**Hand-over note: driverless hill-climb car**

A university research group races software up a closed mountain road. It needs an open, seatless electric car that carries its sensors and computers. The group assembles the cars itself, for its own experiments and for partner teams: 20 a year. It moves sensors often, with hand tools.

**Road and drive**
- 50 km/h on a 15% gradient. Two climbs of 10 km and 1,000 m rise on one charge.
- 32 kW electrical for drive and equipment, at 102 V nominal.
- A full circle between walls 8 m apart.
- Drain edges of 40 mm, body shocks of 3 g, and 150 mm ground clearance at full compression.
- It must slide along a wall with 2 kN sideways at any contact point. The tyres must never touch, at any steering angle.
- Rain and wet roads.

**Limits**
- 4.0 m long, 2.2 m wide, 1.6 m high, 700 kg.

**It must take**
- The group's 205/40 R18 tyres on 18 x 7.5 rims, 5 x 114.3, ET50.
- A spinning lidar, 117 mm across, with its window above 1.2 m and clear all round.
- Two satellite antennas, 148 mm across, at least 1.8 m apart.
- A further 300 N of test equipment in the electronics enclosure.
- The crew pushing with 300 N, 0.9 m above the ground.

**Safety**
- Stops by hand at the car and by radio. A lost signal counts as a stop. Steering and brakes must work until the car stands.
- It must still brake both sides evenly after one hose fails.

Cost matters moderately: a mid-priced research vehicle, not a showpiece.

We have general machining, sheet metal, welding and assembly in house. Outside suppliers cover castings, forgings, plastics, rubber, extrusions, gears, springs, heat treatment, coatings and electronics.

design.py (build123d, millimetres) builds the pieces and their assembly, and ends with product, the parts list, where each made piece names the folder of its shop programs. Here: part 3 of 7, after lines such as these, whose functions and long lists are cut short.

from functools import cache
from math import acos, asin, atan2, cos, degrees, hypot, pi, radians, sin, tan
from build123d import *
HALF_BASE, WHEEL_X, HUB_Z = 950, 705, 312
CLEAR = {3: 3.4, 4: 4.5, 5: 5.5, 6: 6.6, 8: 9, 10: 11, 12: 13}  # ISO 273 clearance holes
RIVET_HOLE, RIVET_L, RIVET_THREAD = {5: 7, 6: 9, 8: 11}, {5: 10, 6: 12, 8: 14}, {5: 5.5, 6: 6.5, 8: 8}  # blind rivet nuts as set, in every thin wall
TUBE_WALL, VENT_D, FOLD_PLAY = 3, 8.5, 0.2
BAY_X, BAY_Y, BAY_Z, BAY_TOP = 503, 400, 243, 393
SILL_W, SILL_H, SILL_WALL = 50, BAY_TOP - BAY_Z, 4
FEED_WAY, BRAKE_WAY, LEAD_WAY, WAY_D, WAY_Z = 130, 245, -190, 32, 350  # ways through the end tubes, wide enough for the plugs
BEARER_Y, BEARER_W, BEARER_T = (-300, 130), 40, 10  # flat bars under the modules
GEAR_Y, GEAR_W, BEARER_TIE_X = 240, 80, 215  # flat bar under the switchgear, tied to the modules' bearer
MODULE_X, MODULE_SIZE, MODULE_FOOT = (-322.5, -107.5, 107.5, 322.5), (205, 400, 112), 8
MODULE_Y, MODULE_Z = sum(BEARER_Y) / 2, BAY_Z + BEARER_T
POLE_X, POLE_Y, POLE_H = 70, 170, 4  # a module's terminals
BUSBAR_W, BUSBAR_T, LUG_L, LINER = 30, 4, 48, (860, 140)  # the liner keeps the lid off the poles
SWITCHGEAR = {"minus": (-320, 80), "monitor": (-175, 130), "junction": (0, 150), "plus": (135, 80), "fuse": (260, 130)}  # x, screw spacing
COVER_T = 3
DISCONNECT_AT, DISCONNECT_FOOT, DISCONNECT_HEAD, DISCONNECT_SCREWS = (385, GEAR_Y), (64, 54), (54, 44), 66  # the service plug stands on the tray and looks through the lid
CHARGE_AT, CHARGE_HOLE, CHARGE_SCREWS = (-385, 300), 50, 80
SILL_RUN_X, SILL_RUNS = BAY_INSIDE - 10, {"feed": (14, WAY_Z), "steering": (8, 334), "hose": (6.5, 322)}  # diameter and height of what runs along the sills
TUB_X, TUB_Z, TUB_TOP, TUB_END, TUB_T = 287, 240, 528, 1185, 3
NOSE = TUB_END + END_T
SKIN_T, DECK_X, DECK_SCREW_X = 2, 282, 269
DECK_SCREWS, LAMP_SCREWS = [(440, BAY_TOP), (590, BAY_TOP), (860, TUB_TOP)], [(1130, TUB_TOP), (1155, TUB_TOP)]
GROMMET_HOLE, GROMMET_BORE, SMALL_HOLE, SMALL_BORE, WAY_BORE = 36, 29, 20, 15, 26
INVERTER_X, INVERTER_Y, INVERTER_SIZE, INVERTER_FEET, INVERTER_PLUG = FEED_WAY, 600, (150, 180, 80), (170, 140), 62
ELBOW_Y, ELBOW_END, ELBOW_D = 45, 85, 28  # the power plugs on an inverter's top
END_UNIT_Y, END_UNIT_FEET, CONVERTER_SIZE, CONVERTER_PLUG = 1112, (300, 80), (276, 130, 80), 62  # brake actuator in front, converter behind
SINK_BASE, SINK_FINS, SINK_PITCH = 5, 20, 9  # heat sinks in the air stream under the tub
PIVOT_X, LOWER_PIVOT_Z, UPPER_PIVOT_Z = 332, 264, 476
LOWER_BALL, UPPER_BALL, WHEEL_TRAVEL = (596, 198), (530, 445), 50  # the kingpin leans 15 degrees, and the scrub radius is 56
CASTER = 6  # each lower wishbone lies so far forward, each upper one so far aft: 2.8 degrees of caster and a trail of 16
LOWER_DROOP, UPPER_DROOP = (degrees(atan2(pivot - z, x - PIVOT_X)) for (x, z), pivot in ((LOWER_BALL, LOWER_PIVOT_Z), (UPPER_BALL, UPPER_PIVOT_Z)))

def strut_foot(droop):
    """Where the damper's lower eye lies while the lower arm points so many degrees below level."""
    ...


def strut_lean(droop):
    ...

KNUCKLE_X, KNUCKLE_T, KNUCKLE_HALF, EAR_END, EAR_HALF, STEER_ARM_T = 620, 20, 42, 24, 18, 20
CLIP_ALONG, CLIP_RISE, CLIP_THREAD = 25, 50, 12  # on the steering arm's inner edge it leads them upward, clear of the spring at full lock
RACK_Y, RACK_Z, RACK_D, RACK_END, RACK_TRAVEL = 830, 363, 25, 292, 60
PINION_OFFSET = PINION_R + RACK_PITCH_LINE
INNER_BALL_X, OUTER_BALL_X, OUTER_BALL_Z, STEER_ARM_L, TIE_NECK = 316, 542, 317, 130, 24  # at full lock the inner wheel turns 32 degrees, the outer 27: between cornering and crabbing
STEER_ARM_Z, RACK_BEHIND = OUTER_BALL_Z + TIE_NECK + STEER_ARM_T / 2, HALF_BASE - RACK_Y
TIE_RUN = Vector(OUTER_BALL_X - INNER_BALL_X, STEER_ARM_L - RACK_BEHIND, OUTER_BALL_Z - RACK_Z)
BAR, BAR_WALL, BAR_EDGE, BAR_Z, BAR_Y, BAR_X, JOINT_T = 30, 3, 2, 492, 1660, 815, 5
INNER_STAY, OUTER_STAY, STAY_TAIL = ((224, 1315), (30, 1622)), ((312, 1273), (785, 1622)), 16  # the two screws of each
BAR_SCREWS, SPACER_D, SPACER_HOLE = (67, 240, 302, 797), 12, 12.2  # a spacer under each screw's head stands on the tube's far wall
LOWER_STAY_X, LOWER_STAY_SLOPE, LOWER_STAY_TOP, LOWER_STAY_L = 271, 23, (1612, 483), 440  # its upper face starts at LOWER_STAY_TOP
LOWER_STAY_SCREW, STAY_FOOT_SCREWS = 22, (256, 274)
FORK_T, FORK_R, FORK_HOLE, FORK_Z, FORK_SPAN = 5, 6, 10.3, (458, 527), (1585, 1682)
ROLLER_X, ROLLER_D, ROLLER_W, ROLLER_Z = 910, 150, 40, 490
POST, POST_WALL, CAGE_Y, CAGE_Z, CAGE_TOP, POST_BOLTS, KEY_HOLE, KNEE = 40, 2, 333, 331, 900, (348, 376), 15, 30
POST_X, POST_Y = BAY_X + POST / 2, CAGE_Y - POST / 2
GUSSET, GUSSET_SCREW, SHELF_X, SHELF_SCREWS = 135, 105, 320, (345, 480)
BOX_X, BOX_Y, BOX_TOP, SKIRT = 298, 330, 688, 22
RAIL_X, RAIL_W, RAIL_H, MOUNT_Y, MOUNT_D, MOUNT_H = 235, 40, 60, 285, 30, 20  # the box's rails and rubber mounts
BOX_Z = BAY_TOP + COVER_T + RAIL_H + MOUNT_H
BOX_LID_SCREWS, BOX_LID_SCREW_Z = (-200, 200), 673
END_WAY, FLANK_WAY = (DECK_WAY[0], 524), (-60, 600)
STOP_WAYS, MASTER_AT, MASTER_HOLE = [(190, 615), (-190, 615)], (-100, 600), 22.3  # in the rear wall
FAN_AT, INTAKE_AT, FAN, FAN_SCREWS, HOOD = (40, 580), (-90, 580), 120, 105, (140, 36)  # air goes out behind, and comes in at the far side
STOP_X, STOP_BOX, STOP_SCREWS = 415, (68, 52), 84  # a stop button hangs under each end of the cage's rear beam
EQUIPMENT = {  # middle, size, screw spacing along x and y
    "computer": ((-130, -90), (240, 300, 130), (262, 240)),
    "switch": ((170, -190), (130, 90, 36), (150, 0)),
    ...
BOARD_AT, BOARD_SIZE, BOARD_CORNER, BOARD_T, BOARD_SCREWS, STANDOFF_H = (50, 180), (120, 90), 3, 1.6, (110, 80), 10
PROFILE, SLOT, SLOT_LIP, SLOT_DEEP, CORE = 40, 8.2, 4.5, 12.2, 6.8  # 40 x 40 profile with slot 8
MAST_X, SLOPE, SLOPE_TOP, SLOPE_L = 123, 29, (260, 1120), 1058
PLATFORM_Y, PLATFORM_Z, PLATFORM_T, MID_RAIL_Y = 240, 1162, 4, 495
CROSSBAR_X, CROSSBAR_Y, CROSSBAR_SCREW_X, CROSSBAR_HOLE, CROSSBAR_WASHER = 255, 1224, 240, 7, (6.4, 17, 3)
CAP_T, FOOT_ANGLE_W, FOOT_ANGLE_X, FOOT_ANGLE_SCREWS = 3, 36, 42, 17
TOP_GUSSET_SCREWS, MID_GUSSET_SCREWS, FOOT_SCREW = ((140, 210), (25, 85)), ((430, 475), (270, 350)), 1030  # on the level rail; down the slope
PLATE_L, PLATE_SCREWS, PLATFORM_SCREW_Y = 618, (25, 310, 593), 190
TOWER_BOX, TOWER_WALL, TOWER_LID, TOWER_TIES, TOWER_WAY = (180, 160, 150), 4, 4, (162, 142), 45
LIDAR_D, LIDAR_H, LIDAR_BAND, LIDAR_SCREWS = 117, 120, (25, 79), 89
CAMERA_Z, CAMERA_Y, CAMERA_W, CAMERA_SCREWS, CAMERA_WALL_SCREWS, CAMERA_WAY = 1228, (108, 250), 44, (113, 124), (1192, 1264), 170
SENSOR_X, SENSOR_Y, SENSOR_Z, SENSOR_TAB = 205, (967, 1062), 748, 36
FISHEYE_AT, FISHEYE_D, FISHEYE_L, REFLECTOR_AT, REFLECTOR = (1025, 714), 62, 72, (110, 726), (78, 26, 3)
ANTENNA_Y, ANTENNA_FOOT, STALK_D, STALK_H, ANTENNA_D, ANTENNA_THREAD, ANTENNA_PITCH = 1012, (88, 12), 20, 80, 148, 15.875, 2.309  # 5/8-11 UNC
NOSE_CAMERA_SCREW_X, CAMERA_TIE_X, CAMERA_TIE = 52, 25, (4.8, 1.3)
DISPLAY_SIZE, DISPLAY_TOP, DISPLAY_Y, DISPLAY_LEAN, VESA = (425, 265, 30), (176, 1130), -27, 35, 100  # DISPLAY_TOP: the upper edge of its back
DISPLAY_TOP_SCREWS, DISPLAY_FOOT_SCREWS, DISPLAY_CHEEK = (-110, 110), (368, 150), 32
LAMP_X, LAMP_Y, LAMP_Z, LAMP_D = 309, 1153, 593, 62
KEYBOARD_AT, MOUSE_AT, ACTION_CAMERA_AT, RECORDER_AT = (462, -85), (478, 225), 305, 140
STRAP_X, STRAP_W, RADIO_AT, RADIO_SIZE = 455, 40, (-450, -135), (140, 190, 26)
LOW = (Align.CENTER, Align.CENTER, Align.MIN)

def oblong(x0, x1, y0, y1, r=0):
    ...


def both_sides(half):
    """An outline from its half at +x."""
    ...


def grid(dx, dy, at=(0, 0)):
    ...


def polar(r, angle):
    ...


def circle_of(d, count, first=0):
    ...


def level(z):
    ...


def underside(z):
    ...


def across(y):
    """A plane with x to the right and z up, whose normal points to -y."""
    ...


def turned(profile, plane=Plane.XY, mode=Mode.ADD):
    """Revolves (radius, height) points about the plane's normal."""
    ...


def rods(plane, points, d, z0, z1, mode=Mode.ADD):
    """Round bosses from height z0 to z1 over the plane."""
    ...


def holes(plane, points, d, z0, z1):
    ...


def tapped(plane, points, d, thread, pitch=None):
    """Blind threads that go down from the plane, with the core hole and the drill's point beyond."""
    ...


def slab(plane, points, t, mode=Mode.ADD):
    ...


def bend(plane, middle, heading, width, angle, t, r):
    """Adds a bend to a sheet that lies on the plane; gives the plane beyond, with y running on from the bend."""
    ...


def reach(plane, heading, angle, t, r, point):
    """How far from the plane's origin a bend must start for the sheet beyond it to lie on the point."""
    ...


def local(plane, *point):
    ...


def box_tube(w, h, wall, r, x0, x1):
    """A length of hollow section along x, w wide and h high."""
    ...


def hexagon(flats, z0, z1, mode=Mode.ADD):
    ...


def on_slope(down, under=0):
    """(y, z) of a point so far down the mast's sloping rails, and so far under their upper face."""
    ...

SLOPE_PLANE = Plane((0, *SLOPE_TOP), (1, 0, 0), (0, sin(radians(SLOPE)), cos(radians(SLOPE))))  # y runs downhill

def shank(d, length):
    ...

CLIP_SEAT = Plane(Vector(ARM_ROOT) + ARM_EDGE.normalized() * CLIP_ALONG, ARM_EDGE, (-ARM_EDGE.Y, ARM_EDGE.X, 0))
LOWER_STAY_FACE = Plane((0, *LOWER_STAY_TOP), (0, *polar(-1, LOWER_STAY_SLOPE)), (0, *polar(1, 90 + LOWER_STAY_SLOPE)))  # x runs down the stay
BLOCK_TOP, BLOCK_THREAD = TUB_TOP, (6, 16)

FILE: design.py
@cache
def make_stay_foot():
    t, face, angle = JOINT_T, across(NOSE + JOINT_T), LOWER_STAY_SLOPE - 90
    with BuildPart() as foot:
        knee = reach(face, 90, angle, t, FORK_R, LOWER_STAY_FACE.origin)
        slab(face, both_sides([(BAR / 2, TUB_Z + 4, 4), (BAR / 2, knee)]), t)
        tab = bend(face, (0, knee), 90, BAR, angle, t, FORK_R)
        screw = local(tab, *LOWER_STAY_FACE.from_local_coords((LOWER_STAY_L - LOWER_STAY_SCREW, 0, 0)))
        slab(tab, both_sides([(BAR / 2, 0), (BAR / 2, screw[1] + 15, 5)]), t)
        holes(tab, [screw], CLEAR[8], 0, t)
        holes(face, [(0, z) for z in STAY_FOOT_SCREWS], CLEAR[8], 0, t)
    return foot.part


@cache
def make_fork_web():
    """It lies on x = 0, about z = 0."""
    half = (FORK_Z[1] - FORK_Z[0]) / 2 - FORK_T
    with BuildPart() as web:
        slab(Plane.YZ, oblong(FORK_SPAN[0] - BAR_Y, FORK_SPAN[1] - BAR_Y, -half, half), FORK_T)
    return web.part


@cache
def make_fork_cheek():
    out, (y0, y1) = ROLLER_X - BAR_X, (y - BAR_Y for y in FORK_SPAN)
    with BuildPart() as cheek:
        slab(level(-FORK_T / 2), [(0, y0), (29, y0, 10), (out + 17, -11, 12), (out + 17, 17, 14), (29, y1, 30), (0, y1)], FORK_T)
        holes(Plane.XY, [(out, 0)], FORK_HOLE, -FORK_T, FORK_T)
    return cheek.part


@cache
def make_tip_plate():
    with BuildPart() as plate:
        slab(level(-JOINT_T / 2), [(BAR_X, FORK_SPAN[0] + 12), (BAR_X, BAR_Y + BAR / 2), (BAR_X - 50, BAR_Y + BAR / 2, 6), (BAR_X - 50, FORK_SPAN[0] + 12, 6)], JOINT_T)
        holes(Plane.XY, [(BAR_SCREWS[3], BAR_Y), OUTER_STAY[1]], CLEAR[8], -JOINT_T, JOINT_T)
    return plate.part


@cache
def make_roller():
    r, half = ROLLER_D / 2, ROLLER_W / 2
    upper = [(r, half - 2, 5), (r - 14, half - 1), (r - 15, half), (r - 23, half), (r - 25, 3), (27, 3), (26, half + 2), (8.05, half + 2)]
    with BuildPart() as roller:
        turned([*upper, *[(p[0], -p[1], *p[2:]) for p in reversed(upper)]])
        with PolarLocations(39, 6):
            Box(30, 4, ROLLER_W - 4)
    return roller.part


@cache
def make_roller_sleeve():
    hub, (low, high) = ROLLER_W / 2 + 2.1, (FORK_Z[0] + FORK_T + 0.15 - ROLLER_Z, FORK_Z[1] - FORK_T - 0.15 - ROLLER_Z)
    with BuildPart() as sleeve:
        turned([(5.05, low), (12, low), (12, -hub), (8, -hub), (8, hub), (18, hub), (18, hub + 4), (12, high), (5.05, high)])
    return sleeve.part


# ---------------------------------------------------------------- Cage and electronics box
@cache
def make_cage_post():
    """Along x from its foot; +z is its outer face."""
    high, bolts = CAGE_TOP - CAGE_Z, [(z - CAGE_Z, 0) for z in POST_BOLTS]
    with BuildPart() as post:
        box_tube(POST, POST, POST_WALL, 2 * POST_WALL, 0, high)
        holes(level(POST / 2), [(GUSSET_SCREW, 0), (high - GUSSET_SCREW, 0)], RIVET_HOLE[5], -POST_WALL, 0)
        holes(level(POST / 2), bolts, KEY_HOLE, -POST_WALL, 0)  # the screws go in through these
        holes(level(-POST / 2), bolts, CLEAR[8], 0, POST_WALL)
    return post.part


@cache
def make_cage_rail():
    with BuildPart() as rail:
        box_tube(POST, POST, POST_WALL, 2 * POST_WALL, POST - CAGE_Y, CAGE_Y - POST)
        holes(level(POST / 2), grid(2 * (CAGE_Y - GUSSET_SCREW), 0), RIVET_HOLE[5], -POST_WALL, 0)
    return rail.part


@cache
def make_cage_beam():
    with BuildPart() as beam:
        box_tube(POST, POST, POST_WALL, 2 * POST_WALL, -BAY_X, BAY_X)
        holes(level(POST / 2), [(s * x, 0) for s in (1, -1) for x in SHELF_SCREWS], RIVET_HOLE[5], -POST_WALL, 0)
        holes(Plane.XY, grid(2 * MAST_X, 0), CLEAR[6], 0, POST)
        holes(Plane.XY, grid(2 * MAST_X, 0), KEY_HOLE, -POST, 0)
        holes(level(-POST / 2), [p for s in (1, -1) for p in grid(STOP_SCREWS, 0, (s * STOP_X, 0))], RIVET_HOLE[5], 0, POST_WALL)  # in the front beam they are its drains
    return beam.part


@cache
def make_cage_knee():
    with BuildPart() as knee:
        slab(level(-COVER_T / 2), [(0, 0), (KNEE, 0), (KNEE, 8), (8, KNEE), (0, KNEE)], COVER_T)
    return knee.part


SIDE_HALF = (CAGE_TOP - CAGE_Z) / 2
GUSSET_HOLES = [(POST / 2, GUSSET_SCREW), (GUSSET_SCREW, POST / 2)]


@cache
def make_side_panel():
    with BuildPart() as panel:
        slab(Plane.XY, oblong(-CAGE_Y, CAGE_Y, -SIDE_HALF, SIDE_HALF, 3), SKIN_T)
        holes(Plane.XY, [p for a, b in GUSSET_HOLES for p in grid(2 * (CAGE_Y - a), 2 * (SIDE_HALF - b))], CLEAR[5], 0, SKIN_T)
    return panel.part


@cache
def make_panel_gusset():
    with BuildPart() as gusset:
        slab(Plane.XY, [(0, 0, 3), (GUSSET, 0, 3), (GUSSET, 12, 3), (12, GUSSET, 3), (0, GUSSET, 3)], SKIN_T)
        holes(Plane.XY, GUSSET_HOLES, CLEAR[5], 0, SKIN_T)
    return gusset.part


@cache
def make_shelf():
    with BuildPart() as shelf:
        slab(Plane.XY, oblong(SHELF_X, BAY_X + POST + SKIN_T, -CAGE_Y, CAGE_Y, 3), COVER_T)
        holes(Plane.XY, [p for x in SHELF_SCREWS for p in grid(0, 2 * POST_Y, (x, 0))], CLEAR[5], 0, COVER_T)
        holes(Plane.XY, grid(0, 2 * DISPLAY_FOOT_SCREWS[1], (DISPLAY_FOOT_SCREWS[0], DISPLAY_Y)), CLEAR[5], 0, COVER_T)  # the display fits either shelf
    return shelf.part


@cache
def make_box_rail():
    with BuildPart() as rail:
        box_tube(RAIL_W, RAIL_H, TUBE_WALL, 2 * TUBE_WALL, 4 - BAY_Y, BAY_Y - 4)
        holes(Plane.XY, grid(2 * BAY_Y - SILL_W, 0), KEY_HOLE, 0, RAIL_H)
        holes(Plane.XY, grid(2 * BAY_Y - SILL_W, 0), CLEAR[8], -RAIL_H, 0)
        holes(level(RAIL_H / 2), grid(2 * MOUNT_Y, 0), RIVET_HOLE[8], -TUBE_WALL, 0)
    return rail.part


@cache
def make_rubber_mount():
    with BuildPart() as mount:
        turned([*[(r, MOUNT_H - z) for r, z in reversed(shank(8, 20))], (MOUNT_D / 2, MOUNT_H), (MOUNT_D / 2, 0), *shank(8, 20)])
    return mount.part


def pan(floor, half_x, half_y, high, t, angle):
    """A sheet with four walls folded up or down, lapped at the corners; the sizes are outside."""
    turn = 2 * t
    slab(floor, oblong(turn - half_x, half_x - turn, turn - half_y, half_y - turn), t)
    for heading in (0, 90, 180, 270):
        out, along, lap = (half_x, half_y, t + 0.5) if heading % 180 == 0 else (half_y, half_x, 0)
        wall = bend(floor, polar(out - turn, heading), heading, 2 * (along - turn), angle, t, t)
        slab(wall, both_sides([(along - turn, 0), (along - turn, t), (along - lap, t), (along - lap, high - turn)]), t)


def equipment_screws():
    return [p for at, _, span in EQUIPMENT.values() for p in grid(*span, at)]


@cache
def make_electronics_box():
    t, floor, rear, flank = COVER_T, level(BOX_Z), across(BOX_Y), Plane.YZ
    with BuildPart() as box:
        pan(floor, BOX_X, BOX_Y, BOX_TOP - SKIN_T - BOX_Z, t, 90)
        holes(floor, grid(2 * RAIL_X, 2 * MOUNT_Y), CLEAR[8], 0, t)
        holes(floor, equipment_screws(), RIVET_HOLE[5], 0, t)
        holes(floor, grid(*BOARD_SCREWS, BOARD_AT), 3, 0, t)
        holes(flank, [(y, BOX_LID_SCREW_Z) for y in BOX_LID_SCREWS], RIVET_HOLE[5], -BOX_X, BOX_X)
        holes(flank, [FLANK_WAY], GROMMET_HOLE, BOX_X - t, BOX_X)
        holes(across(-BOX_Y), [(-END_WAY[0], END_WAY[1])], GROMMET_HOLE, -t, 0)
        holes(rear, [END_WAY], GROMMET_HOLE, 0, t)
        holes(rear, STOP_WAYS, SMALL_HOLE, 0, t)
        holes(rear, [MASTER_AT], MASTER_HOLE, 0, t)
        for wall, at in ((rear, FAN_AT), (flank.offset(-BOX_X), INTAKE_AT)):
            holes(wall, grid(FAN_SCREWS, FAN_SCREWS, at), CLEAR[4], 0, t)
            holes(wall, [at], FAN - 5, 0, t)
    return box.part


@cache
def make_box_lid():
    out = SKIN_T + FOLD_PLAY
    with BuildPart() as lid:
        pan(level(BOX_TOP), BOX_X + out, BOX_Y + out + 0.5, SKIRT + SKIN_T, SKIN_T, -90)
        holes(Plane.YZ, [(y, BOX_LID_SCREW_Z) for y in BOX_LID_SCREWS], CLEAR[5], -BOX_X - out, BOX_X + out)
    return lid.part


@cache
def make_lid_gasket():
    """It sticks in the lid, and the box's rim squeezes it by a third."""
    with BuildPart() as gasket:
        with BuildSketch(level(BOX_TOP)):
            RectangleRounded(2 * BOX_X - 2, 2 * BOX_Y - 2, 3)
            RectangleRounded(2 * BOX_X - 22, 2 * BOX_Y - 22, 1, mode=Mode.SUBTRACT)
        extrude(amount=-3)
    return gasket.part


@cache
def make_filter_hood():
    """Its frame, with the filter mat, lies on z = 0; the hood is open only toward -y, which is down."""
    half, deep = HOOD[0] / 2, HOOD[1]
    with BuildPart() as hood:
        slab(Plane.YZ.offset(-half), [(-half, 0), (half, 0), (half, 14), (half - 24, deep, 8), (-half, deep)], 2 * half)
        slab(Plane.YZ.offset(2 - half), [(-half, 10), (half - 2, 10), (half - 2, 13), (half - 25, deep - 2, 6), (-half, deep - 2)], 2 * half - 4, Mode.SUBTRACT)
        with BuildSketch() as grille, GridLocations(0, 13, 1, 8):
            SlotOverall(90, 10)  # the mat behind the grille is not drawn
        extrude(grille.sketch, 10, mode=Mode.SUBTRACT)
        holes(Plane.XY, grid(FAN_SCREWS, FAN_SCREWS), 4, 0, 9)
    return hood.part


# ---------------------------------------------------------------- Mast
def profile(x0, x1):
    """A length of 40 x 40 slotted profile along x."""
    half, lip, floor = PROFILE / 2, PROFILE / 2 - SLOT_LIP, PROFILE / 2 - SLOT_DEEP
    slot = [(SLOT / 2, half), (SLOT / 2, lip), (10, lip), (10, 13), (4.8, floor)]
    quarter = [(half, half, 3), *both_sides(slot)]
    points = [(*turn(*p[:2]), *p[2:]) for turn in (lambda x, y: (x, y), lambda x, y: (-y, x), lambda x, y: (-x, -y), lambda x, y: (y, -x)) for p in quarter]
    slab(Plane.YZ.offset(x0), points, x1 - x0)
    holes(Plane.YZ, [(0, 0)], CORE, x0, x1)
    holes(Plane.YZ, grid(30, 30), 5, x0, x1)


SLOPE_START = (PLATFORM_Y - on_slope(0, PROFILE / 2)[0]) / cos(radians(SLOPE))


@cache
def make_slope_rail():
    with BuildPart() as rail:
        profile(SLOPE_START - PROFILE, SLOPE_L)
        split(bisect_by=Plane((SLOPE_START, 0, 0), z_dir=(cos(radians(SLOPE)), 0, sin(radians(SLOPE)))))
    return rail.part


@cache
def make_platform_rail():
    with BuildPart() as rail:
        profile(CAP_T - PLATFORM_Y, PLATFORM_Y - CAP_T)
    return rail.part


@cache
def make_platform_tie():
    with BuildPart() as rail:
        profile(PROFILE / 2 - MAST_X, MAST_X - PROFILE / 2)
    return rail.part


@cache
def make_middle_rail():
    with BuildPart() as rail:
        profile(-MID_RAIL_Y, MID_RAIL_Y)
    return rail.part


@cache
def make_crossbar():
    with BuildPart() as bar:
        profile(-CROSSBAR_X, CROSSBAR_X)
        holes(Plane.XY, grid(2 * CROSSBAR_SCREW_X, 0), CROSSBAR_HOLE, -PROFILE, PROFILE)
    return bar.part


@cache
def make_end_cap():
    with BuildPart() as cap:
        slab(Plane.XY, oblong(-PROFILE / 2, PROFILE / 2, -PROFILE / 2, PROFILE / 2, 3), CAP_T)
        turned([(0, 0), *shank(CORE + 0.08, 10)])
    return cap.part


def gusset_screws(screws, z):
    return [(y, z) for y in screws[0]] + [on_slope(down, PROFILE / 2) for down in screws[1]]


@cache
def make_top_gusset():
    y, down, top = TOP_GUSSET_SCREWS[0][0] - 20, TOP_GUSSET_SCREWS[1][1] + 20, PLATFORM_Z - 2
    with BuildPart() as gusset:
        slab(Plane.YZ, [(y, top, 4), (PLATFORM_Y - 2, top, 4), (*on_slope(-10, 1), 15), (*on_slope(down, 1), 4), (*on_slope(down, PROFILE + 12), 4), (220, 1100, 45), (y, top - PROFILE - 8, 4)], COVER_T)
        holes(Plane.YZ, gusset_screws(TOP_GUSSET_SCREWS, PLATFORM_Z - PROFILE / 2), CLEAR[6], 0, COVER_T)
    return gusset.part


@cache
def make_middle_gusset():
    y, (first, last) = MID_GUSSET_SCREWS[0][0] - 20, MID_GUSSET_SCREWS[1]
    with BuildPart() as gusset:
        slab(Plane.YZ, [(y, CAGE_TOP + 1, 4), (*on_slope(last + 30, PROFILE - 1), 4), (*on_slope(last + 30, 1), 4), (*on_slope(first - 25, 1), 4), (y, CAGE_TOP + PROFILE - 1, 4)], COVER_T)
        holes(Plane.YZ, gusset_screws(MID_GUSSET_SCREWS, CAGE_TOP + PROFILE / 2), CLEAR[6], 0, COVER_T)
    return gusset.part


CROSSBAR_TOP = BLOCK_TOP + PROFILE


@cache
def make_mast_foot():
    t, base, flat, half = COVER_T, level(CROSSBAR_TOP), PROFILE / 2 + FOLD_PLAY - COVER_T, PROFILE / 2 - 2
    knee = CROSSBAR_TOP + 2 * t
    cheek_outline = [(CROSSBAR_Y + half, knee), (CROSSBAR_Y + half, knee + 12, 8), (*on_slope(FOOT_SCREW - 18, 1), 6), (*on_slope(FOOT_SCREW - 18, PROFILE - 1), 6), (*on_slope(FOOT_SCREW + 14, PROFILE - 1), 6), (CROSSBAR_Y - half, knee + 4), (CROSSBAR_Y - half, knee)]
    with BuildPart() as foot:
        slab(base, oblong(-flat, flat, CROSSBAR_Y - half, CROSSBAR_Y + half), t)
        for side in (1, -1):
            cheek = bend(base, (side * flat, CROSSBAR_Y), 90 - 90 * side, 2 * half, 90, t, t)
            slab(cheek, [(*local(cheek, 0, *p[:2]), *p[2:]) for p in cheek_outline], t)
        holes(Plane.YZ, [on_slope(FOOT_SCREW, PROFILE / 2)], CLEAR[6], -PROFILE, PROFILE)
        holes(base, [(0, CROSSBAR_Y)], CLEAR[6], 0, t)
    return foot.part


@cache
def make_foot_angle():
    """One on each side of a mast foot keeps it from sliding along the crossbar."""
    t, top, half, front = COVER_T, level(CROSSBAR_TOP), FOOT_ANGLE_W / 2, CROSSBAR_Y + PROFILE / 2
    with BuildPart() as angle:
        slab(top, both_sides([(half, front - PROFILE + 4, 3), (half, front - t)]), t)
        face = bend(top, (0, front - t), 90, FOOT_ANGLE_W, -90, t, t)
        slab(face, both_sides([(half, 0), (half, 30, 4)]), t)
        holes(across(front + t), grid(FOOT_ANGLE_SCREWS, 0, (0, CROSSBAR_TOP - PROFILE / 2)), CLEAR[6], 0, t)
    return angle.part


@cache
def make_slope_plate():
    with BuildPart() as plate:
        slab(Plane.XY, oblong(-MAST_X - PROFILE / 2, MAST_X + PROFILE / 2, 0, PLATE_L, 3), SKIN_T)
        holes(Plane.XY, [p for y in PLATE_SCREWS for p in grid(2 * MAST_X, 0, (0, y))], CLEAR[6], 0, SKIN_T)
    return plate.part


PLATFORM_SCREWS, PLATFORM_TIE_SCREWS = grid(2 * MAST_X, 2 * PLATFORM_SCREW_Y), grid(0, 2 * PLATFORM_Y - PROFILE)
DISPLAY_HEAD_SCREWS = [(MAST_X, DISPLAY_Y + y) for y in DISPLAY_TOP_SCREWS]
TOWER_Z0 = PLATFORM_Z + PLATFORM_T
LIDAR_Z = TOWER_Z0 + TOWER_BOX[2] + TOWER_LID


@cache
def make_platform():
    with BuildPart() as plate:
        slab(Plane.XY, oblong(-MAST_X - PROFILE / 2, MAST_X + PROFILE / 2, -PLATFORM_Y, PLATFORM_Y, 3), PLATFORM_T)
        holes(Plane.XY, PLATFORM_SCREWS + PLATFORM_TIE_SCREWS + DISPLAY_HEAD_SCREWS, CLEAR[6], 0, PLATFORM_T)
        holes(Plane.XY, grid(*TOWER_TIES), CLEAR[6], 0, PLATFORM_T)
        holes(Plane.XY, [(0, 0)], 110, 0, PLATFORM_T)
        holes(Plane.XY, grid(0, 2 * CAMERA_WAY), SMALL_HOLE, 0, PLATFORM_T)
    return plate.part


@cache
def make_lidar_box():
    """A length of hollow section, standing on z = 0."""
    wide, deep, high = TOWER_BOX
    with BuildPart() as box:
        with BuildSketch():
            RectangleRounded(wide, deep, TOWER_WALL + 1)
            RectangleRounded(wide - 2 * TOWER_WALL, deep - 2 * TOWER_WALL, 1, mode=Mode.SUBTRACT)
        extrude(amount=high)
        holes(Plane.XZ, [(0, z - TOWER_Z0) for z in CAMERA_WALL_SCREWS], RIVET_HOLE[5], -deep, deep)
        holes(Plane.YZ, [(0, TOWER_WAY)], SMALL_HOLE, 0, wide)
    return box.part


@cache
def make_lidar_plate():
    wide, deep, _ = TOWER_BOX
    with BuildPart() as plate:
        slab(Plane.XY, oblong(-wide / 2 - 2, wide / 2 + 2, -deep / 2 - 2, deep / 2 + 2, 5), TOWER_LID)
        holes(Plane.XY, grid(*TOWER_TIES), CLEAR[6], 0, TOWER_LID)
        holes(Plane.XY, circle_of(LIDAR_SCREWS, 4, 45), CLEAR[5], 0, TOWER_LID)
    return plate.part


CAMERA_WALL = Plane((0, TOWER_BOX[1] / 2, CAMERA_Z), (-1, 0, 0), (0, 1, 0))


@cache
def make_camera_bracket():
    t, wall = COVER_T, CAMERA_WALL
    flat, half, out = CAMERA_W / 2 + FOLD_PLAY - t, 46, CAMERA_SCREWS[1] + 7 - TOWER_BOX[1] / 2 - 2 * t
    with BuildPart() as bracket:
        slab(wall, oblong(-flat, flat, -half, half), t)
        for side in (1, -1):
            cheek = bend(wall, (side * flat, 0), 90 - 90 * side, 2 * half, 90, t, t)
            slab(cheek, both_sides([(half, 0), (half, 14, 5), (14, out, 6)]), t)
        holes(wall, [(0, z - CAMERA_Z) for z in CAMERA_WALL_SCREWS], CLEAR[5], 0, t)
        holes(Plane.YZ, [(y, CAMERA_Z) for y in CAMERA_SCREWS], CLEAR[4], -CAMERA_W, CAMERA_W)
    return bracket.part


SENSOR_BAR_SCREWS = (748, 940)  # down the slope


@cache
def make_sensor_bar():
    t, turn, top, (back, front) = COVER_T, 2 * COVER_T, level(SENSOR_Z - COVER_T), SENSOR_Y
    half, tab, rails = SENSOR_X - turn, SENSOR_TAB / 2, SLOPE_PLANE.origin
    with BuildPart() as bar:
        slab(top, oblong(-half, half, back, front - turn), t)
        face = bend(top, (0, front - turn), 90, 2 * half, -90, t, t)
        drop = reach(face, 90, 90 - SLOPE, t, t, rails)
        slab(face, oblong(-half, half, 0, drop), t)
        heel = -reach(top, -90, SLOPE, t, t, rails)
        for side in (1, -1):
            end = bend(top, (side * half, (back + front - turn) / 2), 90 - 90 * side, front - turn - back, -90, t, t)
            slab(end, both_sides([((front - turn - back) / 2, 0), ((front - turn - back) / 2, drop - 4, 10)]), t)
            slab(top, oblong(side * MAST_X - tab, side * MAST_X + tab, heel, back), t)
            for foot in (bend(top, (side * MAST_X, heel), -90, SENSOR_TAB, SLOPE, t, t), bend(face, (side * MAST_X, drop), 90, SENSOR_TAB, 90 - SLOPE, t, t)):
                slab(foot, both_sides([(tab, 0), (tab, 38, 5)]), t)
        holes(SLOPE_PLANE, [p for down in SENSOR_BAR_SCREWS for p in grid(2 * MAST_X, 0, (0, down))], CLEAR[6], 0, t)
        holes(Plane.YZ, [FISHEYE_AT], 16.5, -SENSOR_X, SENSOR_X)
        holes(top, [(0, ANTENNA_Y)], CLEAR[8], 0, t)
    return bar.part


FOOT_PROFILE = [(STALK_D / 2 + 4, ANTENNA_FOOT[1]), (STALK_D / 2 + 10, ANTENNA_FOOT[1] - 5), (ANTENNA_FOOT[0] / 2 - 2, ANTENNA_FOOT[1] - 6), (ANTENNA_FOOT[0] / 2, ANTENNA_FOOT[1] - 8)]
STALK_RELIEF, STALK_THREAD = (12.8, 4), (8, 18)
STALK_PROFILE = [(ANTENNA_THREAD / 2 - 1.6, STALK_H + 16), (ANTENNA_THREAD / 2, STALK_H + 14.4), (ANTENNA_THREAD / 2, STALK_H), (STALK_D / 2, STALK_H)]


@cache
def make_antenna_foot():
    with BuildPart() as foot:
        turned([(CLEAR[8] / 2, 0), (CLEAR[8] / 2, ANTENNA_FOOT[1]), *FOOT_PROFILE, (ANTENNA_FOOT[0] / 2, 0)])
    return foot.part

@cache
def make_antenna_stalk():
    with BuildPart() as stalk:
        turned([(0, STALK_H + 16), *STALK_PROFILE, (STALK_D / 2, 0), (0, 0)])
        turned(oblong(STALK_RELIEF[0] / 2, STALK_D, STALK_H, STALK_H + STALK_RELIEF[1]), mode=Mode.SUBTRACT)
        tapped(underside(0), [(0, 0)], *STALK_THREAD)
    return stalk.part


DISPLAY_BACK = Plane((DISPLAY_TOP[0], DISPLAY_Y, DISPLAY_TOP[1]), (0, 1, 0), (cos(radians(DISPLAY_LEAN)), 0, sin(radians(DISPLAY_LEAN)))).location * Pos(0, -DISPLAY_SIZE[1] / 2)
SHELF_TOP = CAGE_TOP + COVER_T


@cache
def make_display_stand():
    t, head, fall, (foot_x, foot_y) = COVER_T, level(TOWER_Z0), 90 - DISPLAY_LEAN, DISPLAY_FOOT_SCREWS
    under, half, neck, sole = Plane(DISPLAY_BACK).offset(-t), DISPLAY_SIZE[0] / 2 - 2 * t, DISPLAY_TOP_SCREWS[1] + 20, foot_y + 20
    with BuildPart() as stand:
        crest = reach(head, 0, -fall, t, t, under.origin)
        slab(head, [(crest, DISPLAY_Y - neck), (crest, DISPLAY_Y + neck), (MAST_X - 15, DISPLAY_Y + neck, 5), (MAST_X - 15, DISPLAY_Y - neck, 5)], t)
        back = bend(head, (crest, DISPLAY_Y), 0, 2 * neck, -fall, t, t)
        run = reach(back, 90, fall, t, t, (0, 0, SHELF_TOP))
        slab(back, both_sides([(neck, 0), (neck, 45, 5), (half, 45), (half, run - 12, 5), (sole, run - 12), (sole, run)]), t)
        foot = bend(back, (0, run), 90, 2 * sole, fall, t, t)
        slab(foot, both_sides([(sole, 0), (sole, local(foot, foot_x + 14, 0, 0)[1], 5)]), t)
        for side in (1, -1):
            edge = (run - 100) / 2
            flange = bend(back, (side * half, 55 + edge), 90 - 90 * side, 2 * edge, -90, t, t)
            slab(flange, both_sides([(edge, 0), (edge, DISPLAY_CHEEK, 5)]), t)
        holes(head, DISPLAY_HEAD_SCREWS, CLEAR[6], 0, t)
        holes(level(SHELF_TOP), grid(0, 2 * foot_y, (foot_x, DISPLAY_Y)), CLEAR[5], 0, t)
        holes(under, grid(VESA, VESA), CLEAR[4], 0, t)  # VESA 100
        holes(under, [(0, -90)], 40, 0, t)
    return stand.part


@cache
def make_lamp_bracket():
    with BuildPart() as bracket:
        slab(level(-COVER_T / 2), oblong(DECK_SCREW_X - 11, LAMP_X + 14, LAMP_SCREWS[0][0] - 9, LAMP_Y + 16, 6), COVER_T)
        holes(Plane.XY, [(DECK_SCREW_X, y) for y, _ in LAMP_SCREWS], CLEAR[5], -COVER_T, COVER_T)
        holes(Plane.XY, [(LAMP_X, LAMP_Y)], CLEAR[6], -COVER_T, COVER_T)
    return bracket.part


# ---------------------------------------------------------------- Sensors, lamps and the operator's things
ON_Y = Plane((0, 0, 0), (-1, 0, 0), (0, 1, 0))


def rounded_block(x, y, z0, z1, r, at=(0, 0)):
    slab(level(z0), oblong(at[0] - x / 2, at[0] + x / 2, at[1] - y / 2, at[1] + y / 2, r), z1 - z0)


@cache
def make_lidar_housing():
    r, (low, high) = LIDAR_D / 2, LIDAR_BAND
    with BuildPart() as housing:
        turned([(0, 0), (r, 0), (r, low), (20, low), (20, high), (r, high), (r, LIDAR_H - 10), (r - 7, LIDAR_H, 3), (0, LIDAR_H)])
        with Locations(level(LIDAR_H - 8)), PolarLocations(r - 4, 24):
            Box(16, 4, 8, align=LOW, mode=Mode.SUBTRACT)  # cooling notches
        rods(Plane.YZ, [(0, 13)], 16, r - 3, r + 22)
        holes(Plane.XY, circle_of(LIDAR_SCREWS, 4, 45), 5, 0, 10)
    return housing.part


@cache
def make_lidar_head():
    with BuildPart() as head:
        turned(oblong(20.05, LIDAR_D / 2 - 1, LIDAR_BAND[0] + 0.1, LIDAR_BAND[1] - 0.1))
    return head.part


@cache
def make_mast_camera():
    (back, front), half = CAMERA_Y, CAMERA_W / 2
    with BuildPart() as camera:
        slab(ON_Y.offset(back), oblong(-half, half, -half, half, 4), 80)
        rods(ON_Y, [(0, 0)], 36, back + 80, front - 26)
        slab(ON_Y.offset(front - 26), oblong(-half, half, -half, half, 6), 26)
        turned([(0, front - 8), (12, front - 11), (18, front), (0, front)], ON_Y, Mode.SUBTRACT)
        rods(Plane.XY, [(0, CAMERA_WAY)], 10, -half - 10, -half)
        for side in (1, -1):
            holes(Plane.YZ, [(y, 0) for y in CAMERA_SCREWS], 4, side * half, side * (half - 9))
    return camera.part


@cache
def make_fisheye_camera():
    r = FISHEYE_D / 2
    with BuildPart() as camera:
        turned([(0, -14), (8, -14), (8, 0), (r, 0), (r, 38), (r - 4, 42), (r - 4, 52), (r - 12, FISHEYE_L, 14), (0, FISHEYE_L)])
        with Locations(level(10)), PolarLocations(r, 16):
            Box(4, 3, 30, align=LOW, mode=Mode.SUBTRACT)
    return camera.part


@cache
def make_nose_camera():
    with BuildPart() as camera:
        rounded_block(2 * NOSE_CAMERA_SCREW_X + 20, PROFILE - 6, 0, 3, 6)
        rounded_block(40, 30, 0, 14, 4)
        slab(ON_Y.offset(-64), oblong(-38, 38, 12, 76, 9), 94)
        slab(ON_Y.offset(26), oblong(-27, 27, 22, 66, 5), 4, Mode.SUBTRACT)
        turned([(0, 20), (16, 20), (16, 29), (11, 29), (9, 27), (0, 28)], Plane((0, 0, 44), (-1, 0, 0), (0, 1, 0)))
        rods(ON_Y, [(0, 44)], 12, -74, -64)
        holes(Plane.XY, grid(2 * NOSE_CAMERA_SCREW_X, 0), CLEAR[6], 0, 3)
    return camera.part


@cache
def make_camera_tie():
    """It goes round the crossbar, whose top is z = 0, and the camera's foot."""
    (wide, t), half = CAMERA_TIE, PROFILE / 2
    with BuildPart() as tie:
        slab(Plane.YZ.offset(-wide / 2), oblong(-half - t, half + t, -PROFILE - t, 3 + t, 3 + t), wide)
        slab(Plane.YZ.offset(-wide / 2), oblong(-half, half, -PROFILE, 3, 3), wide, Mode.SUBTRACT)
        rounded_block(8, 5, 3 - PROFILE, 10 - PROFILE, 1, (0, half + 3))
        rounded_block(wide, t, -PROFILE - 14, 3 - PROFILE, 0, (0, half + 3))
    return tie.part


@cache
def make_action_camera():
    """On its adhesive mount, which lies on the sloping plate."""
    with BuildPart() as camera:
        turned([(0, 0), (38, 0), (38, 4), (14, 14), (10, 26), (0, 26)], Plane(Rot(-SLOPE, 0, 0)))
        rounded_block(20, 18, 14, 66, 4, (0, 10))
        rods(Plane.YZ, [(10, 50)], 14, -26, 14)
        slab(ON_Y.offset(-8), oblong(-36, 36, 64, 110, 8), 36)
        slab(ON_Y.offset(28), oblong(2, 32, 78, 107, 6), 7)
    return camera.part


@cache
def make_recorder():
    with BuildPart() as recorder:
        rounded_block(74, 92, 0, 32, 14)
        fillet(recorder.edges().group_by(Axis.Z)[-1], 9)
    return recorder.part


@cache
def make_antenna():
    r = ANTENNA_D / 2
    with BuildPart() as antenna:
        turned([(0, 18), (ANTENNA_THREAD / 2, 18), (ANTENNA_THREAD / 2, 0), (22, 0), (42, 20, 12), (r - 2, 24, 3), (r, 34, 3), (42, 54, 110), (0, 56)])
        rods(Plane.XY, [(-45, -12)], 12, 4, 24)  # TNC socket
    return antenna.part


@cache
def make_radio_antenna():
    wide, deep, high = RADIO_SIZE
    with BuildPart() as antenna:
        rounded_block(wide, deep, 0, high, 8)
        chamfer(antenna.edges().group_by(Axis.Z)[-1], 3)
        rods(Plane.YZ, [(60, high / 2)], 11, wide / 2, wide / 2 + 12)  # TNC socket
    return antenna.part


@cache
def make_reflector():
    with BuildPart() as reflector:
        rounded_block(*REFLECTOR[:2], 0, REFLECTOR[2], 3)
    return reflector.part


LAMP_FOOT_Z = TUB_TOP + SKIN_T + COVER_T


@cache
def make_lamp_body():
    r, axis = LAMP_D / 2, Plane((0, 0, LAMP_Z - LAMP_FOOT_Z), (-1, 0, 0), (0, 1, 0))
    with BuildPart() as lamp:
        turned([(0, -58), (r - 10, -58, 8), (r + 1, -36, 12), (r + 1, 4), (0, 4)], axis)
        rounded_block(20, 26, 0, LAMP_Z - LAMP_FOOT_Z - r + 6, 4, (0, -10))
        rods(Plane.XY, [(0, 0)], 22, 0, 16)
        turned(oblong(r, r + 2, -20, -18), axis, Mode.SUBTRACT)  # seam behind the front ring
        rods(Plane.YZ, [(-30, LAMP_Z - LAMP_FOOT_Z)], 7, -r - 4, r + 4)  # heads of the ring's screws
        holes(Plane.XY, [(0, 0)], 6, 0, 12)
    return lamp.part


@cache
def make_lamp_lens():
    r = LAMP_D / 2
    with BuildPart() as lens:
        turned([(0, 4), (r, 4), (r, 9), (r - 7, 9), (r - 10, 7), (9, 13, 14), (0, 13)], Plane((0, 0, LAMP_Z - LAMP_FOOT_Z), (-1, 0, 0), (0, 1, 0)))
    return lens.part


@cache
def make_display_case():
    wide, high, deep = DISPLAY_SIZE
    with BuildPart() as case:
        rounded_block(wide, high, 0, deep, 6)
        slab(level(deep - 2), oblong(18 - wide / 2, wide / 2 - 18, 14 - high / 2, high / 2 - 16), 2, Mode.SUBTRACT)
        slab(level(deep - 0.5), oblong(8 - wide / 2, wide / 2 - 8, 6 - high / 2, high / 2 - 7, 2), 0.5, Mode.SUBTRACT)  # inner bezel
        rods(Plane.YZ, grid(high - 70, 0, (0, deep / 2)), 7, -wide / 2 - 1.5, wide / 2 + 1.5)  # heads of the case's screws
        holes(Plane.XY, grid(VESA, VESA), 4, 0, 9)
    return case.part


@cache
def make_display_screen():
    wide, high, deep = DISPLAY_SIZE
    with BuildPart() as screen:
        slab(level(deep - 2), oblong(19.5 - wide / 2, wide / 2 - 19.5, 15.5 - high / 2, high / 2 - 17.5), 1.5)
    return screen.part


@cache
def make_keyboard():
    with BuildPart() as keyboard:
        rounded_block(130, 400, 0, 12, 14)
        with Locations(level(12)), GridLocations(22, 22, 5, 17):
            Box(17, 17, 7, align=LOW)
    return keyboard.part


@cache
def make_mouse():
    with BuildPart() as mouse:
        turned([(0, 0), (32, 0), (32, 33, 29), (0, 33)])
        scale(by=(1, 1.7, 1))
    return mouse.part


@cache
def make_keyboard_strap():
    """From the shelf, over the keys, onto the mouse."""
    keys, mouse = KEYBOARD_AT[1], MOUSE_AT[1]
    run = [(5 - CAGE_Y, 0), (keys - 222, 0), (keys - 196, 19), (keys + 186, 19), (mouse - 24, 33), (mouse + 6, 33)]
    with BuildPart() as strap:
        slab(Plane.YZ.offset(-STRAP_W / 2), [*run, *[(y, z + 1) for y, z in reversed(run)]], STRAP_W)
    return strap.part


# ---------------------------------------------------------------- Battery, switchgear and electronics
def footed_case(size, screws, d, r=4):
    """A case on a 3 mm foot plate with its screw holes."""
    wide, deep, high = size
    rounded_block(max(screws[0] + 16, wide), max(screws[1] + 16, 30), 0, 3, 4)
    rounded_block(wide, deep, 0, high, r)
    holes(Plane.XY, grid(*screws), CLEAR[d], 0, 3)


def fins(size, count):
    wide, deep, high = size
    with Locations(level(high - 10)), GridLocations((wide - 24) / (count - 1), 0, count, 1):
        Box((wide - 24) / count / 1.8, deep, 10, align=LOW, mode=Mode.SUBTRACT)


@cache
def make_battery_module():
    wide, deep, high = MODULE_SIZE
    span = BEARER_Y[1] - BEARER_Y[0]
    with BuildPart() as module:
        rounded_block(wide, deep, 0, high, 5)
        rounded_block(120, span + 28, 0, MODULE_FOOT, 5)
        rods(Plane.XY, grid(2 * POLE_X, 0, (0, POLE_Y)), 24, high, high + POLE_H)
        rounded_block(30, 8, 60, 76, 1, (40, deep / 2 + 3))  # cell tap and thermistor socket
        holes(Plane.XY, grid(0, span), CLEAR[8], 0, MODULE_FOOT)
        holes(Plane.XY, grid(2 * POLE_X, 0, (0, POLE_Y)), 8, high - 10, high + POLE_H)
    return module.part


BUSBAR_SPAN = MODULE_X[1] - MODULE_X[0] - 2 * POLE_X


@cache
def make_busbar():
    with BuildPart() as bar:
        rounded_block(BUSBAR_SPAN + BUSBAR_W, BUSBAR_W, 0, BUSBAR_T, 5)
        holes(Plane.XY, grid(BUSBAR_SPAN, 0), CLEAR[8], 0, BUSBAR_T)
    return bar.part


@cache
def make_cable_lug():
    with BuildPart() as lug:
        slab(Plane.XY, oblong(-10, 10, -11, 26, 4), BUSBAR_T)
        rods(ON_Y, [(0, 8)], 15, 20, LUG_L)
        holes(Plane.XY, [(0, 0)], 8.4, 0, BUSBAR_T)
    return lug.part


def pole_boot(x0, x1, y0, y1, poles):
    """A boot that stands on the module, and is pushed onto the heads of the pole screws; the poles' faces are z = 0."""
    slab(level(-POLE_H), oblong(x0 - 2, x1 + 2, y0 - 2, y1 + 2, 3), POLE_H + 18)
    slab(level(-POLE_H), oblong(x0, x1, y0, y1, 1), POLE_H + BUSBAR_T + 0.5, Mode.SUBTRACT)
    holes(level(BUSBAR_T), poles, 12.5, 0, 8)


@cache
def make_busbar_boot():
    half = BUSBAR_W / 2 + 0.5
    with BuildPart() as boot:
        pole_boot(-BUSBAR_SPAN / 2 - half, BUSBAR_SPAN / 2 + half, -half, half, grid(BUSBAR_SPAN, 0))
    return boot.part


@cache
def make_lug_boot():
    with BuildPart() as boot:
        pole_boot(-13, 13, -13, LUG_L + 4, [(0, 0)])
        slab(level(-POLE_H), oblong(-8, 8, 19, LUG_L + 6), POLE_H + 16, Mode.SUBTRACT)
    return boot.part


CONTACTOR_SIZE, FUSE_SIZE, JUNCTION_SIZE, OUTLET_L = (60, 60, 74), (106, 76, 72), (128, 64, 112), 8


@cache
def make_contactor():
    """With the cover on its studs."""
    with BuildPart() as contactor:
        footed_case(CONTACTOR_SIZE, (SWITCHGEAR["plus"][1], 0), 5, 29)
        rounded_block(CONTACTOR_SIZE[0], 48, 46, CONTACTOR_SIZE[2], 4)
    return contactor.part


@cache
def make_main_fuse():
    """The traction fuse and the auxiliary fuse lie side by side under one cover."""
    with BuildPart() as fuse:
        footed_case(FUSE_SIZE, (SWITCHGEAR["fuse"][1], 0), 5)
    return fuse.part


@cache
def make_battery_monitor():
    with BuildPart() as monitor:
        footed_case((108, 76, 40), (SWITCHGEAR["monitor"][1], 0), 5)
        rounded_block(80, 10, 12, 28, 1, (0, -42))
    return monitor.part


@cache
def make_junction_box():
    (wide, deep, _), high = JUNCTION_SIZE, WAY_Z - MODULE_Z
    with BuildPart() as junction:
        footed_case(JUNCTION_SIZE, (SWITCHGEAR["junction"][1], 0), 5)
        rods(Plane.XZ, [*grid(80, 0, (0, high)), (0, SILL_RUNS["steering"][1] - MODULE_Z)], 22, 0, deep / 2 + OUTLET_L)  # touch-proof, keyed sockets
        rods(Plane.XZ, [(-40, high), (0, high)], 22, -deep / 2 - OUTLET_L, 0)
        rods(Plane.YZ, [(17, high)], 22, -wide / 2 - OUTLET_L, wide / 2 + OUTLET_L)
    return junction.part


@cache
def make_charge_socket():
    with BuildPart() as socket_body:
        rounded_block(66, CHARGE_SCREWS + 16, 0, 3, 8)
        rods(Plane.XY, [(0, 0)], CHARGE_HOLE - 2, -40, 0)
        holes(Plane.XY, grid(0, CHARGE_SCREWS), CLEAR[5], 0, 3)
        turned([(0, 0), (26, 0), (26, 14), (29, 14), (29, 28, 4), (0, 28)])  # with its cap on
    return socket_body.part


@cache
def make_service_plug():
    """Its socket ends under the lid; the plug and its handle stand above it."""
    lid = BAY_TOP - MODULE_Z
    with BuildPart() as plug:
        rounded_block(30, GEAR_W, 0, 3, 4)
        rounded_block(*DISCONNECT_FOOT, 0, lid, 6)
        holes(Plane.XY, grid(0, DISCONNECT_SCREWS), CLEAR[5], 0, 3)
        rounded_block(*DISCONNECT_HEAD, lid, lid + 47, 8)
        slab(Plane.XZ.offset(-6), both_sides([(26, lid + 47), (26, lid + 73, 8)]), 12)
        slab(Plane.XZ.offset(-6), oblong(-19, 19, lid + 49, lid + 66, 4), 12, Mode.SUBTRACT)
    return plug.part


@cache
def make_inverter():
    high = WAY_Z - TUB_Z - TUB_T
    with BuildPart() as inverter:
        footed_case(INVERTER_SIZE, INVERTER_FEET, 6, 6)
        rods(Plane.XZ, grid(90, 0, (0, INVERTER_PLUG)), 16, -INVERTER_SIZE[1] / 2 - 10, INVERTER_SIZE[1] / 2 + 10)
        for side in (1, -1):  # elbow plugs, which pull off upward: battery inboard, phases outboard
            rounded_block(ELBOW_D + 2, ELBOW_D + 2, INVERTER_SIZE[2], high + ELBOW_D / 2 + 1, 6, (0, side * ELBOW_Y))
            rods(Plane.XZ, [(0, high)], ELBOW_D - 4, side * ELBOW_Y, side * ELBOW_END)
    return inverter.part


@cache
def make_converter():
    with BuildPart() as converter:
        footed_case(CONVERTER_SIZE, END_UNIT_FEET, 6, 6)
        rods(Plane.XZ, grid(200, 0, (0, CONVERTER_PLUG)), 22, 0, CONVERTER_SIZE[1] / 2 + 12)
    return converter.part


@cache
def make_heat_sink(size, screws):
    """It hangs under z = 0, with its fins along the car."""
    wide, deep, _ = size
    with BuildPart() as sink:
        rounded_block(screws[0] + 16, deep, -SINK_BASE, 0, 0)
        with Locations(level(-SINK_BASE - SINK_FINS)), GridLocations(SINK_PITCH, 0, wide // SINK_PITCH + 1, 1):
            Box(2, deep, SINK_FINS, align=LOW)
        holes(Plane.XY, grid(*screws), CLEAR[6], -SINK_BASE, 0)
    return sink.part


BRAKE_PORTS, BRAKE_PORT_Z = {"rear left": 40, "rear right": 65, "front left": 90, "front right": 115}, 55  # the first chamber feeds the rear axle, the second the front


@cache
def make_brake_actuator():
    """Motor, ball screw, tandem master cylinder and reservoir in one unit."""
    axis = Plane((0, 0, BRAKE_PORT_Z), (0, 1, 0), (1, 0, 0))
    with BuildPart() as actuator:
        footed_case((60, 100, 105), END_UNIT_FEET, 6, 8)
        turned([(0, -132), (44, -132, 6), (44, -30), (22, 30), (22, 130, 4), (0, 130)], axis)
        rounded_block(80, 56, 100, 160, 10, (80, 0))
        rods(Plane.XY, grid(40, 0, (80, 0)), 16, BRAKE_PORT_Z, 100)
        rods(Plane.XY, [(80, 0)], 40, 160, 172)
        rods(Plane.XZ, [(x, BRAKE_PORT_Z) for x in BRAKE_PORTS.values()], 18, 0, 34)  # two circuits, M10 x 1
        rods(Plane.XZ, [(0, 80)], 24, 0, 62)
    return actuator.part


@cache
def make_equipment(name):
    _, size, screws = EQUIPMENT[name]
    wide, deep, high = size
    with BuildPart() as unit:
        footed_case(size, screws, 5)
        if name == "computer":
            fins(size, 16)
            rounded_block(180, 12, 50, 90, 1, (0, deep / 2 + 4))
        else:
            rounded_block(wide - 24, 16, high, high + 8, 2)  # row of sockets
    return unit.part


@cache
def make_controller_board():
    with BuildPart() as board:
        rounded_block(*BOARD_SIZE, 0, BOARD_T, BOARD_CORNER)
        holes(Plane.XY, grid(*BOARD_SCREWS), 3.2, 0, BOARD_T)
    return board.part


@cache
def make_standoff():
    with BuildPart() as standoff:
        hexagon(5.5, 0, STANDOFF_H)
        turned([(0, 0), *shank(3, 6)])
        holes(Plane.XY, [(0, 0)], 3, STANDOFF_H - 7, STANDOFF_H)
    return standoff.part


@cache
def make_fan():
    with BuildPart() as fan:
        rounded_block(FAN, FAN, 0, 25, 6)
        holes(Plane.XY, [(0, 0)], FAN - 5, 0, 25)
        rods(Plane.XY, [(0, 0)], 44, 0, 23)
        with Locations(level(0)), PolarLocations(40, 4, 45):
            Box(40, 4, 3, align=LOW)
        with Locations(level(14)), PolarLocations(37, 7), Locations(Rot(35, 0, 0)):
            Box(34, 26, 1.5)  # the blades are drawn standing, in one with the frame
        holes(Plane.XY, grid(FAN_SCREWS, FAN_SCREWS), CLEAR[4], 0, 25)
        for r in range(12, FAN // 2, 9):  # finger guard
            turned(oblong(r, r + 2, 25, 27))
        with Locations(level(25)), PolarLocations(0, 2, 45, 180):
            Box(FAN + 10, 2, 2, align=LOW)
    return fan.part


@cache
def make_stop_button_body():
    """Its front is z = 0, and it hangs by the flange at +y."""
    side, deep = STOP_BOX
    top = Plane((0, side / 2, -deep / 2), (1, 0, 0), (0, -1, 0))
    with BuildPart() as body:
        rounded_block(side, side, -deep, 0, 6)
        slab(top, oblong(-STOP_SCREWS / 2 - 8, STOP_SCREWS / 2 + 8, -15, 15, 4), 3)
        holes(top, grid(STOP_SCREWS, 0), CLEAR[5], 0, 3)
        turned([(0, 20), (8, 20), (8, 11), (14.75, 11), (14.75, 0), (0, 0)])
    return body.part


@cache
def make_stop_button_head():
    with BuildPart() as head:
        turned([(0, 20), (12, 20), (20, 27), (20, 39, 8), (0, 39)])
    return head.part


@cache
def make_master_switch():
    """Its neck goes through the wall, whose inside is z = 0."""
    with BuildPart() as switch:
        turned([(0, 16), (11, 16), (11, 0), (22, 0), (22, -36, 3), (0, -36)])
        rods(Plane.XY, grid(22, 0), 14, -46, -36)
        holes(Plane.XY, [(0, 0)], 10, 0, 16)
    return switch.part


@cache
def make_master_key():
    with BuildPart() as key:
        rods(Plane.XY, [(0, 0)], 10, 0, 24)
        slab(Plane.XZ.offset(-2.5), oblong(-10, 10, 20, 48, 4), 5)
    return key.part


# ---------------------------------------------------------------- Where the copies sit
HERE, HALF_TURN, OVER = Location(), Rot(0, 0, 180), Rot(180, 0, 0)
CAR = {"car": HERE}
MODULES = {"front": HALF_TURN, "rear": HERE}
FRONT, REAR = ({end: MODULES[end]} for end in MODULES)
SIDES = {"left": HERE, "right": HALF_TURN}
CORNERS = {f"{end} {side}": Pos(0, way * HALF_BASE, 0) * turn for end, way in (("front", -1), ("rear", 1)) for side, turn in SIDES.items()}
HAND = {"front left": 1, "front right": -1, "rear left": -1, "rear right": 1}  # the way along a corner's y to the middle of the car
AFT = {corner: 1 if "left" in corner else -1 for corner in CORNERS}
WHEEL_ANGLE = {"front": 51, "rear": 12}


def within(stations, spot):
    """The same stations, moved on to a spot, which may depend on the station."""
    return {name: frame * (spot(name) if callable(spot) else spot) for name, frame in stations.items()}


def facing(point, z, x=None):
    return Plane(point, x, z).location if x else Plane(point, z_dir=z).location


def on(plane, points, z=0, under=False):
    """Spots on a plane, at a height over it; under turns them to face the other way."""
    return [plane.location * Pos(x, y, z) * (OVER if under else HERE) for x, y in points]


def mirrored(x):
    """A piece's spot at z = x, and the same spot turned over."""
    return [Pos(0, 0, x), Pos(0, 0, x) * Rot(0, 180, 0)]


def staggered(way, spot=HERE):
    """A spot in a corner, moved forward with the lower wishbone (-1) or aft with the upper one (1)."""
    return lambda corner: Pos(0, way * AFT[corner] * CASTER, 0) * spot


def tie_run(corner):
    return Vector(TIE_RUN.X, HAND[corner] * TIE_RUN.Y, TIE_RUN.Z)


FOOT = strut_foot(LOWER_DROOP)
LOWER_ARMS = within(CORNERS, staggered(-1, Pos(PIVOT_X, 0, LOWER_PIVOT_Z) * Rot(0, LOWER_DROOP, 0)))
UPPER_ARMS = within(CORNERS, staggered(1, Pos(PIVOT_X, 0, UPPER_PIVOT_Z) * Rot(0, UPPER_DROOP, 0) * OVER))
LOWER_STUDS = within(CORNERS, staggered(-1, Pos(LOWER_BALL[0], 0, LOWER_BALL[1])))
UPPER_STUDS = within(CORNERS, staggered(1, Pos(UPPER_BALL[0], 0, UPPER_BALL[1]) * OVER))
STRUTS = within(CORNERS, staggered(-1, Pos(FOOT[0], 0, FOOT[1]) * Rot(0, strut_lean(LOWER_DROOP), 0)))
AXLES = within(CORNERS, Pos(KNUCKLE_X, 0, HUB_Z) * Rot(0, 90, 0))
HUBS = within(AXLES, lambda c: Rot(0, 0, WHEEL_ANGLE[c.split()[0]]))
CALIPERS = within(AXLES, lambda c: HALF_TURN if HAND[c] > 0 else HERE)
STEERING_ARMS = within(CORNERS, lambda c: Pos(0, 0, STEER_ARM_Z) * (HERE if HAND[c] > 0 else OVER))
CLIPS = within(STEERING_ARMS, lambda c: CLIP_SEAT.location * Rot(0, 0, HAND[c] * (90 - CLIP_RISE)))
INNER_BALLS = within(CORNERS, lambda c: Pos(INNER_BALL_X, HAND[c] * RACK_BEHIND, RACK_Z))
OUTER_BALLS = within(INNER_BALLS, lambda c: Pos(tie_run(c)))
TIE_RODS = within(INNER_BALLS, lambda c: facing((0, 0, 0), tie_run(c)))
RACKS = within(MODULES, Pos(0, RACK_Y, RACK_Z))
PINIONS = within(RACKS, Pos(0, -PINION_OFFSET, 0))
ROLLERS = {corner: Pos(ROLLER_X * (1 if "left" in corner else -1), BAR_Y * (1 if "rear" in corner else -1), ROLLER_Z) for corner in CORNERS}
PLACES = {}


def place(piece, stations, *spots):
    PLACES[piece] = [(name, frame * (spot(name) if callable(spot) else spot)) for name, frame in stations.items() for spot in spots or [HERE]]


def places(piece):
    return [at for _, at in PLACES[piece]]


def behind(nut, screw, grip, turn=HERE):
    """A nut for each copy of a screw, so far under its head."""
    PLACES[nut] = [(name, at * Pos(0, 0, -grip) * turn) for name, at in PLACES[screw]]


def only(stations, word):
    return {name: frame for name, frame in stations.items() if word in name}
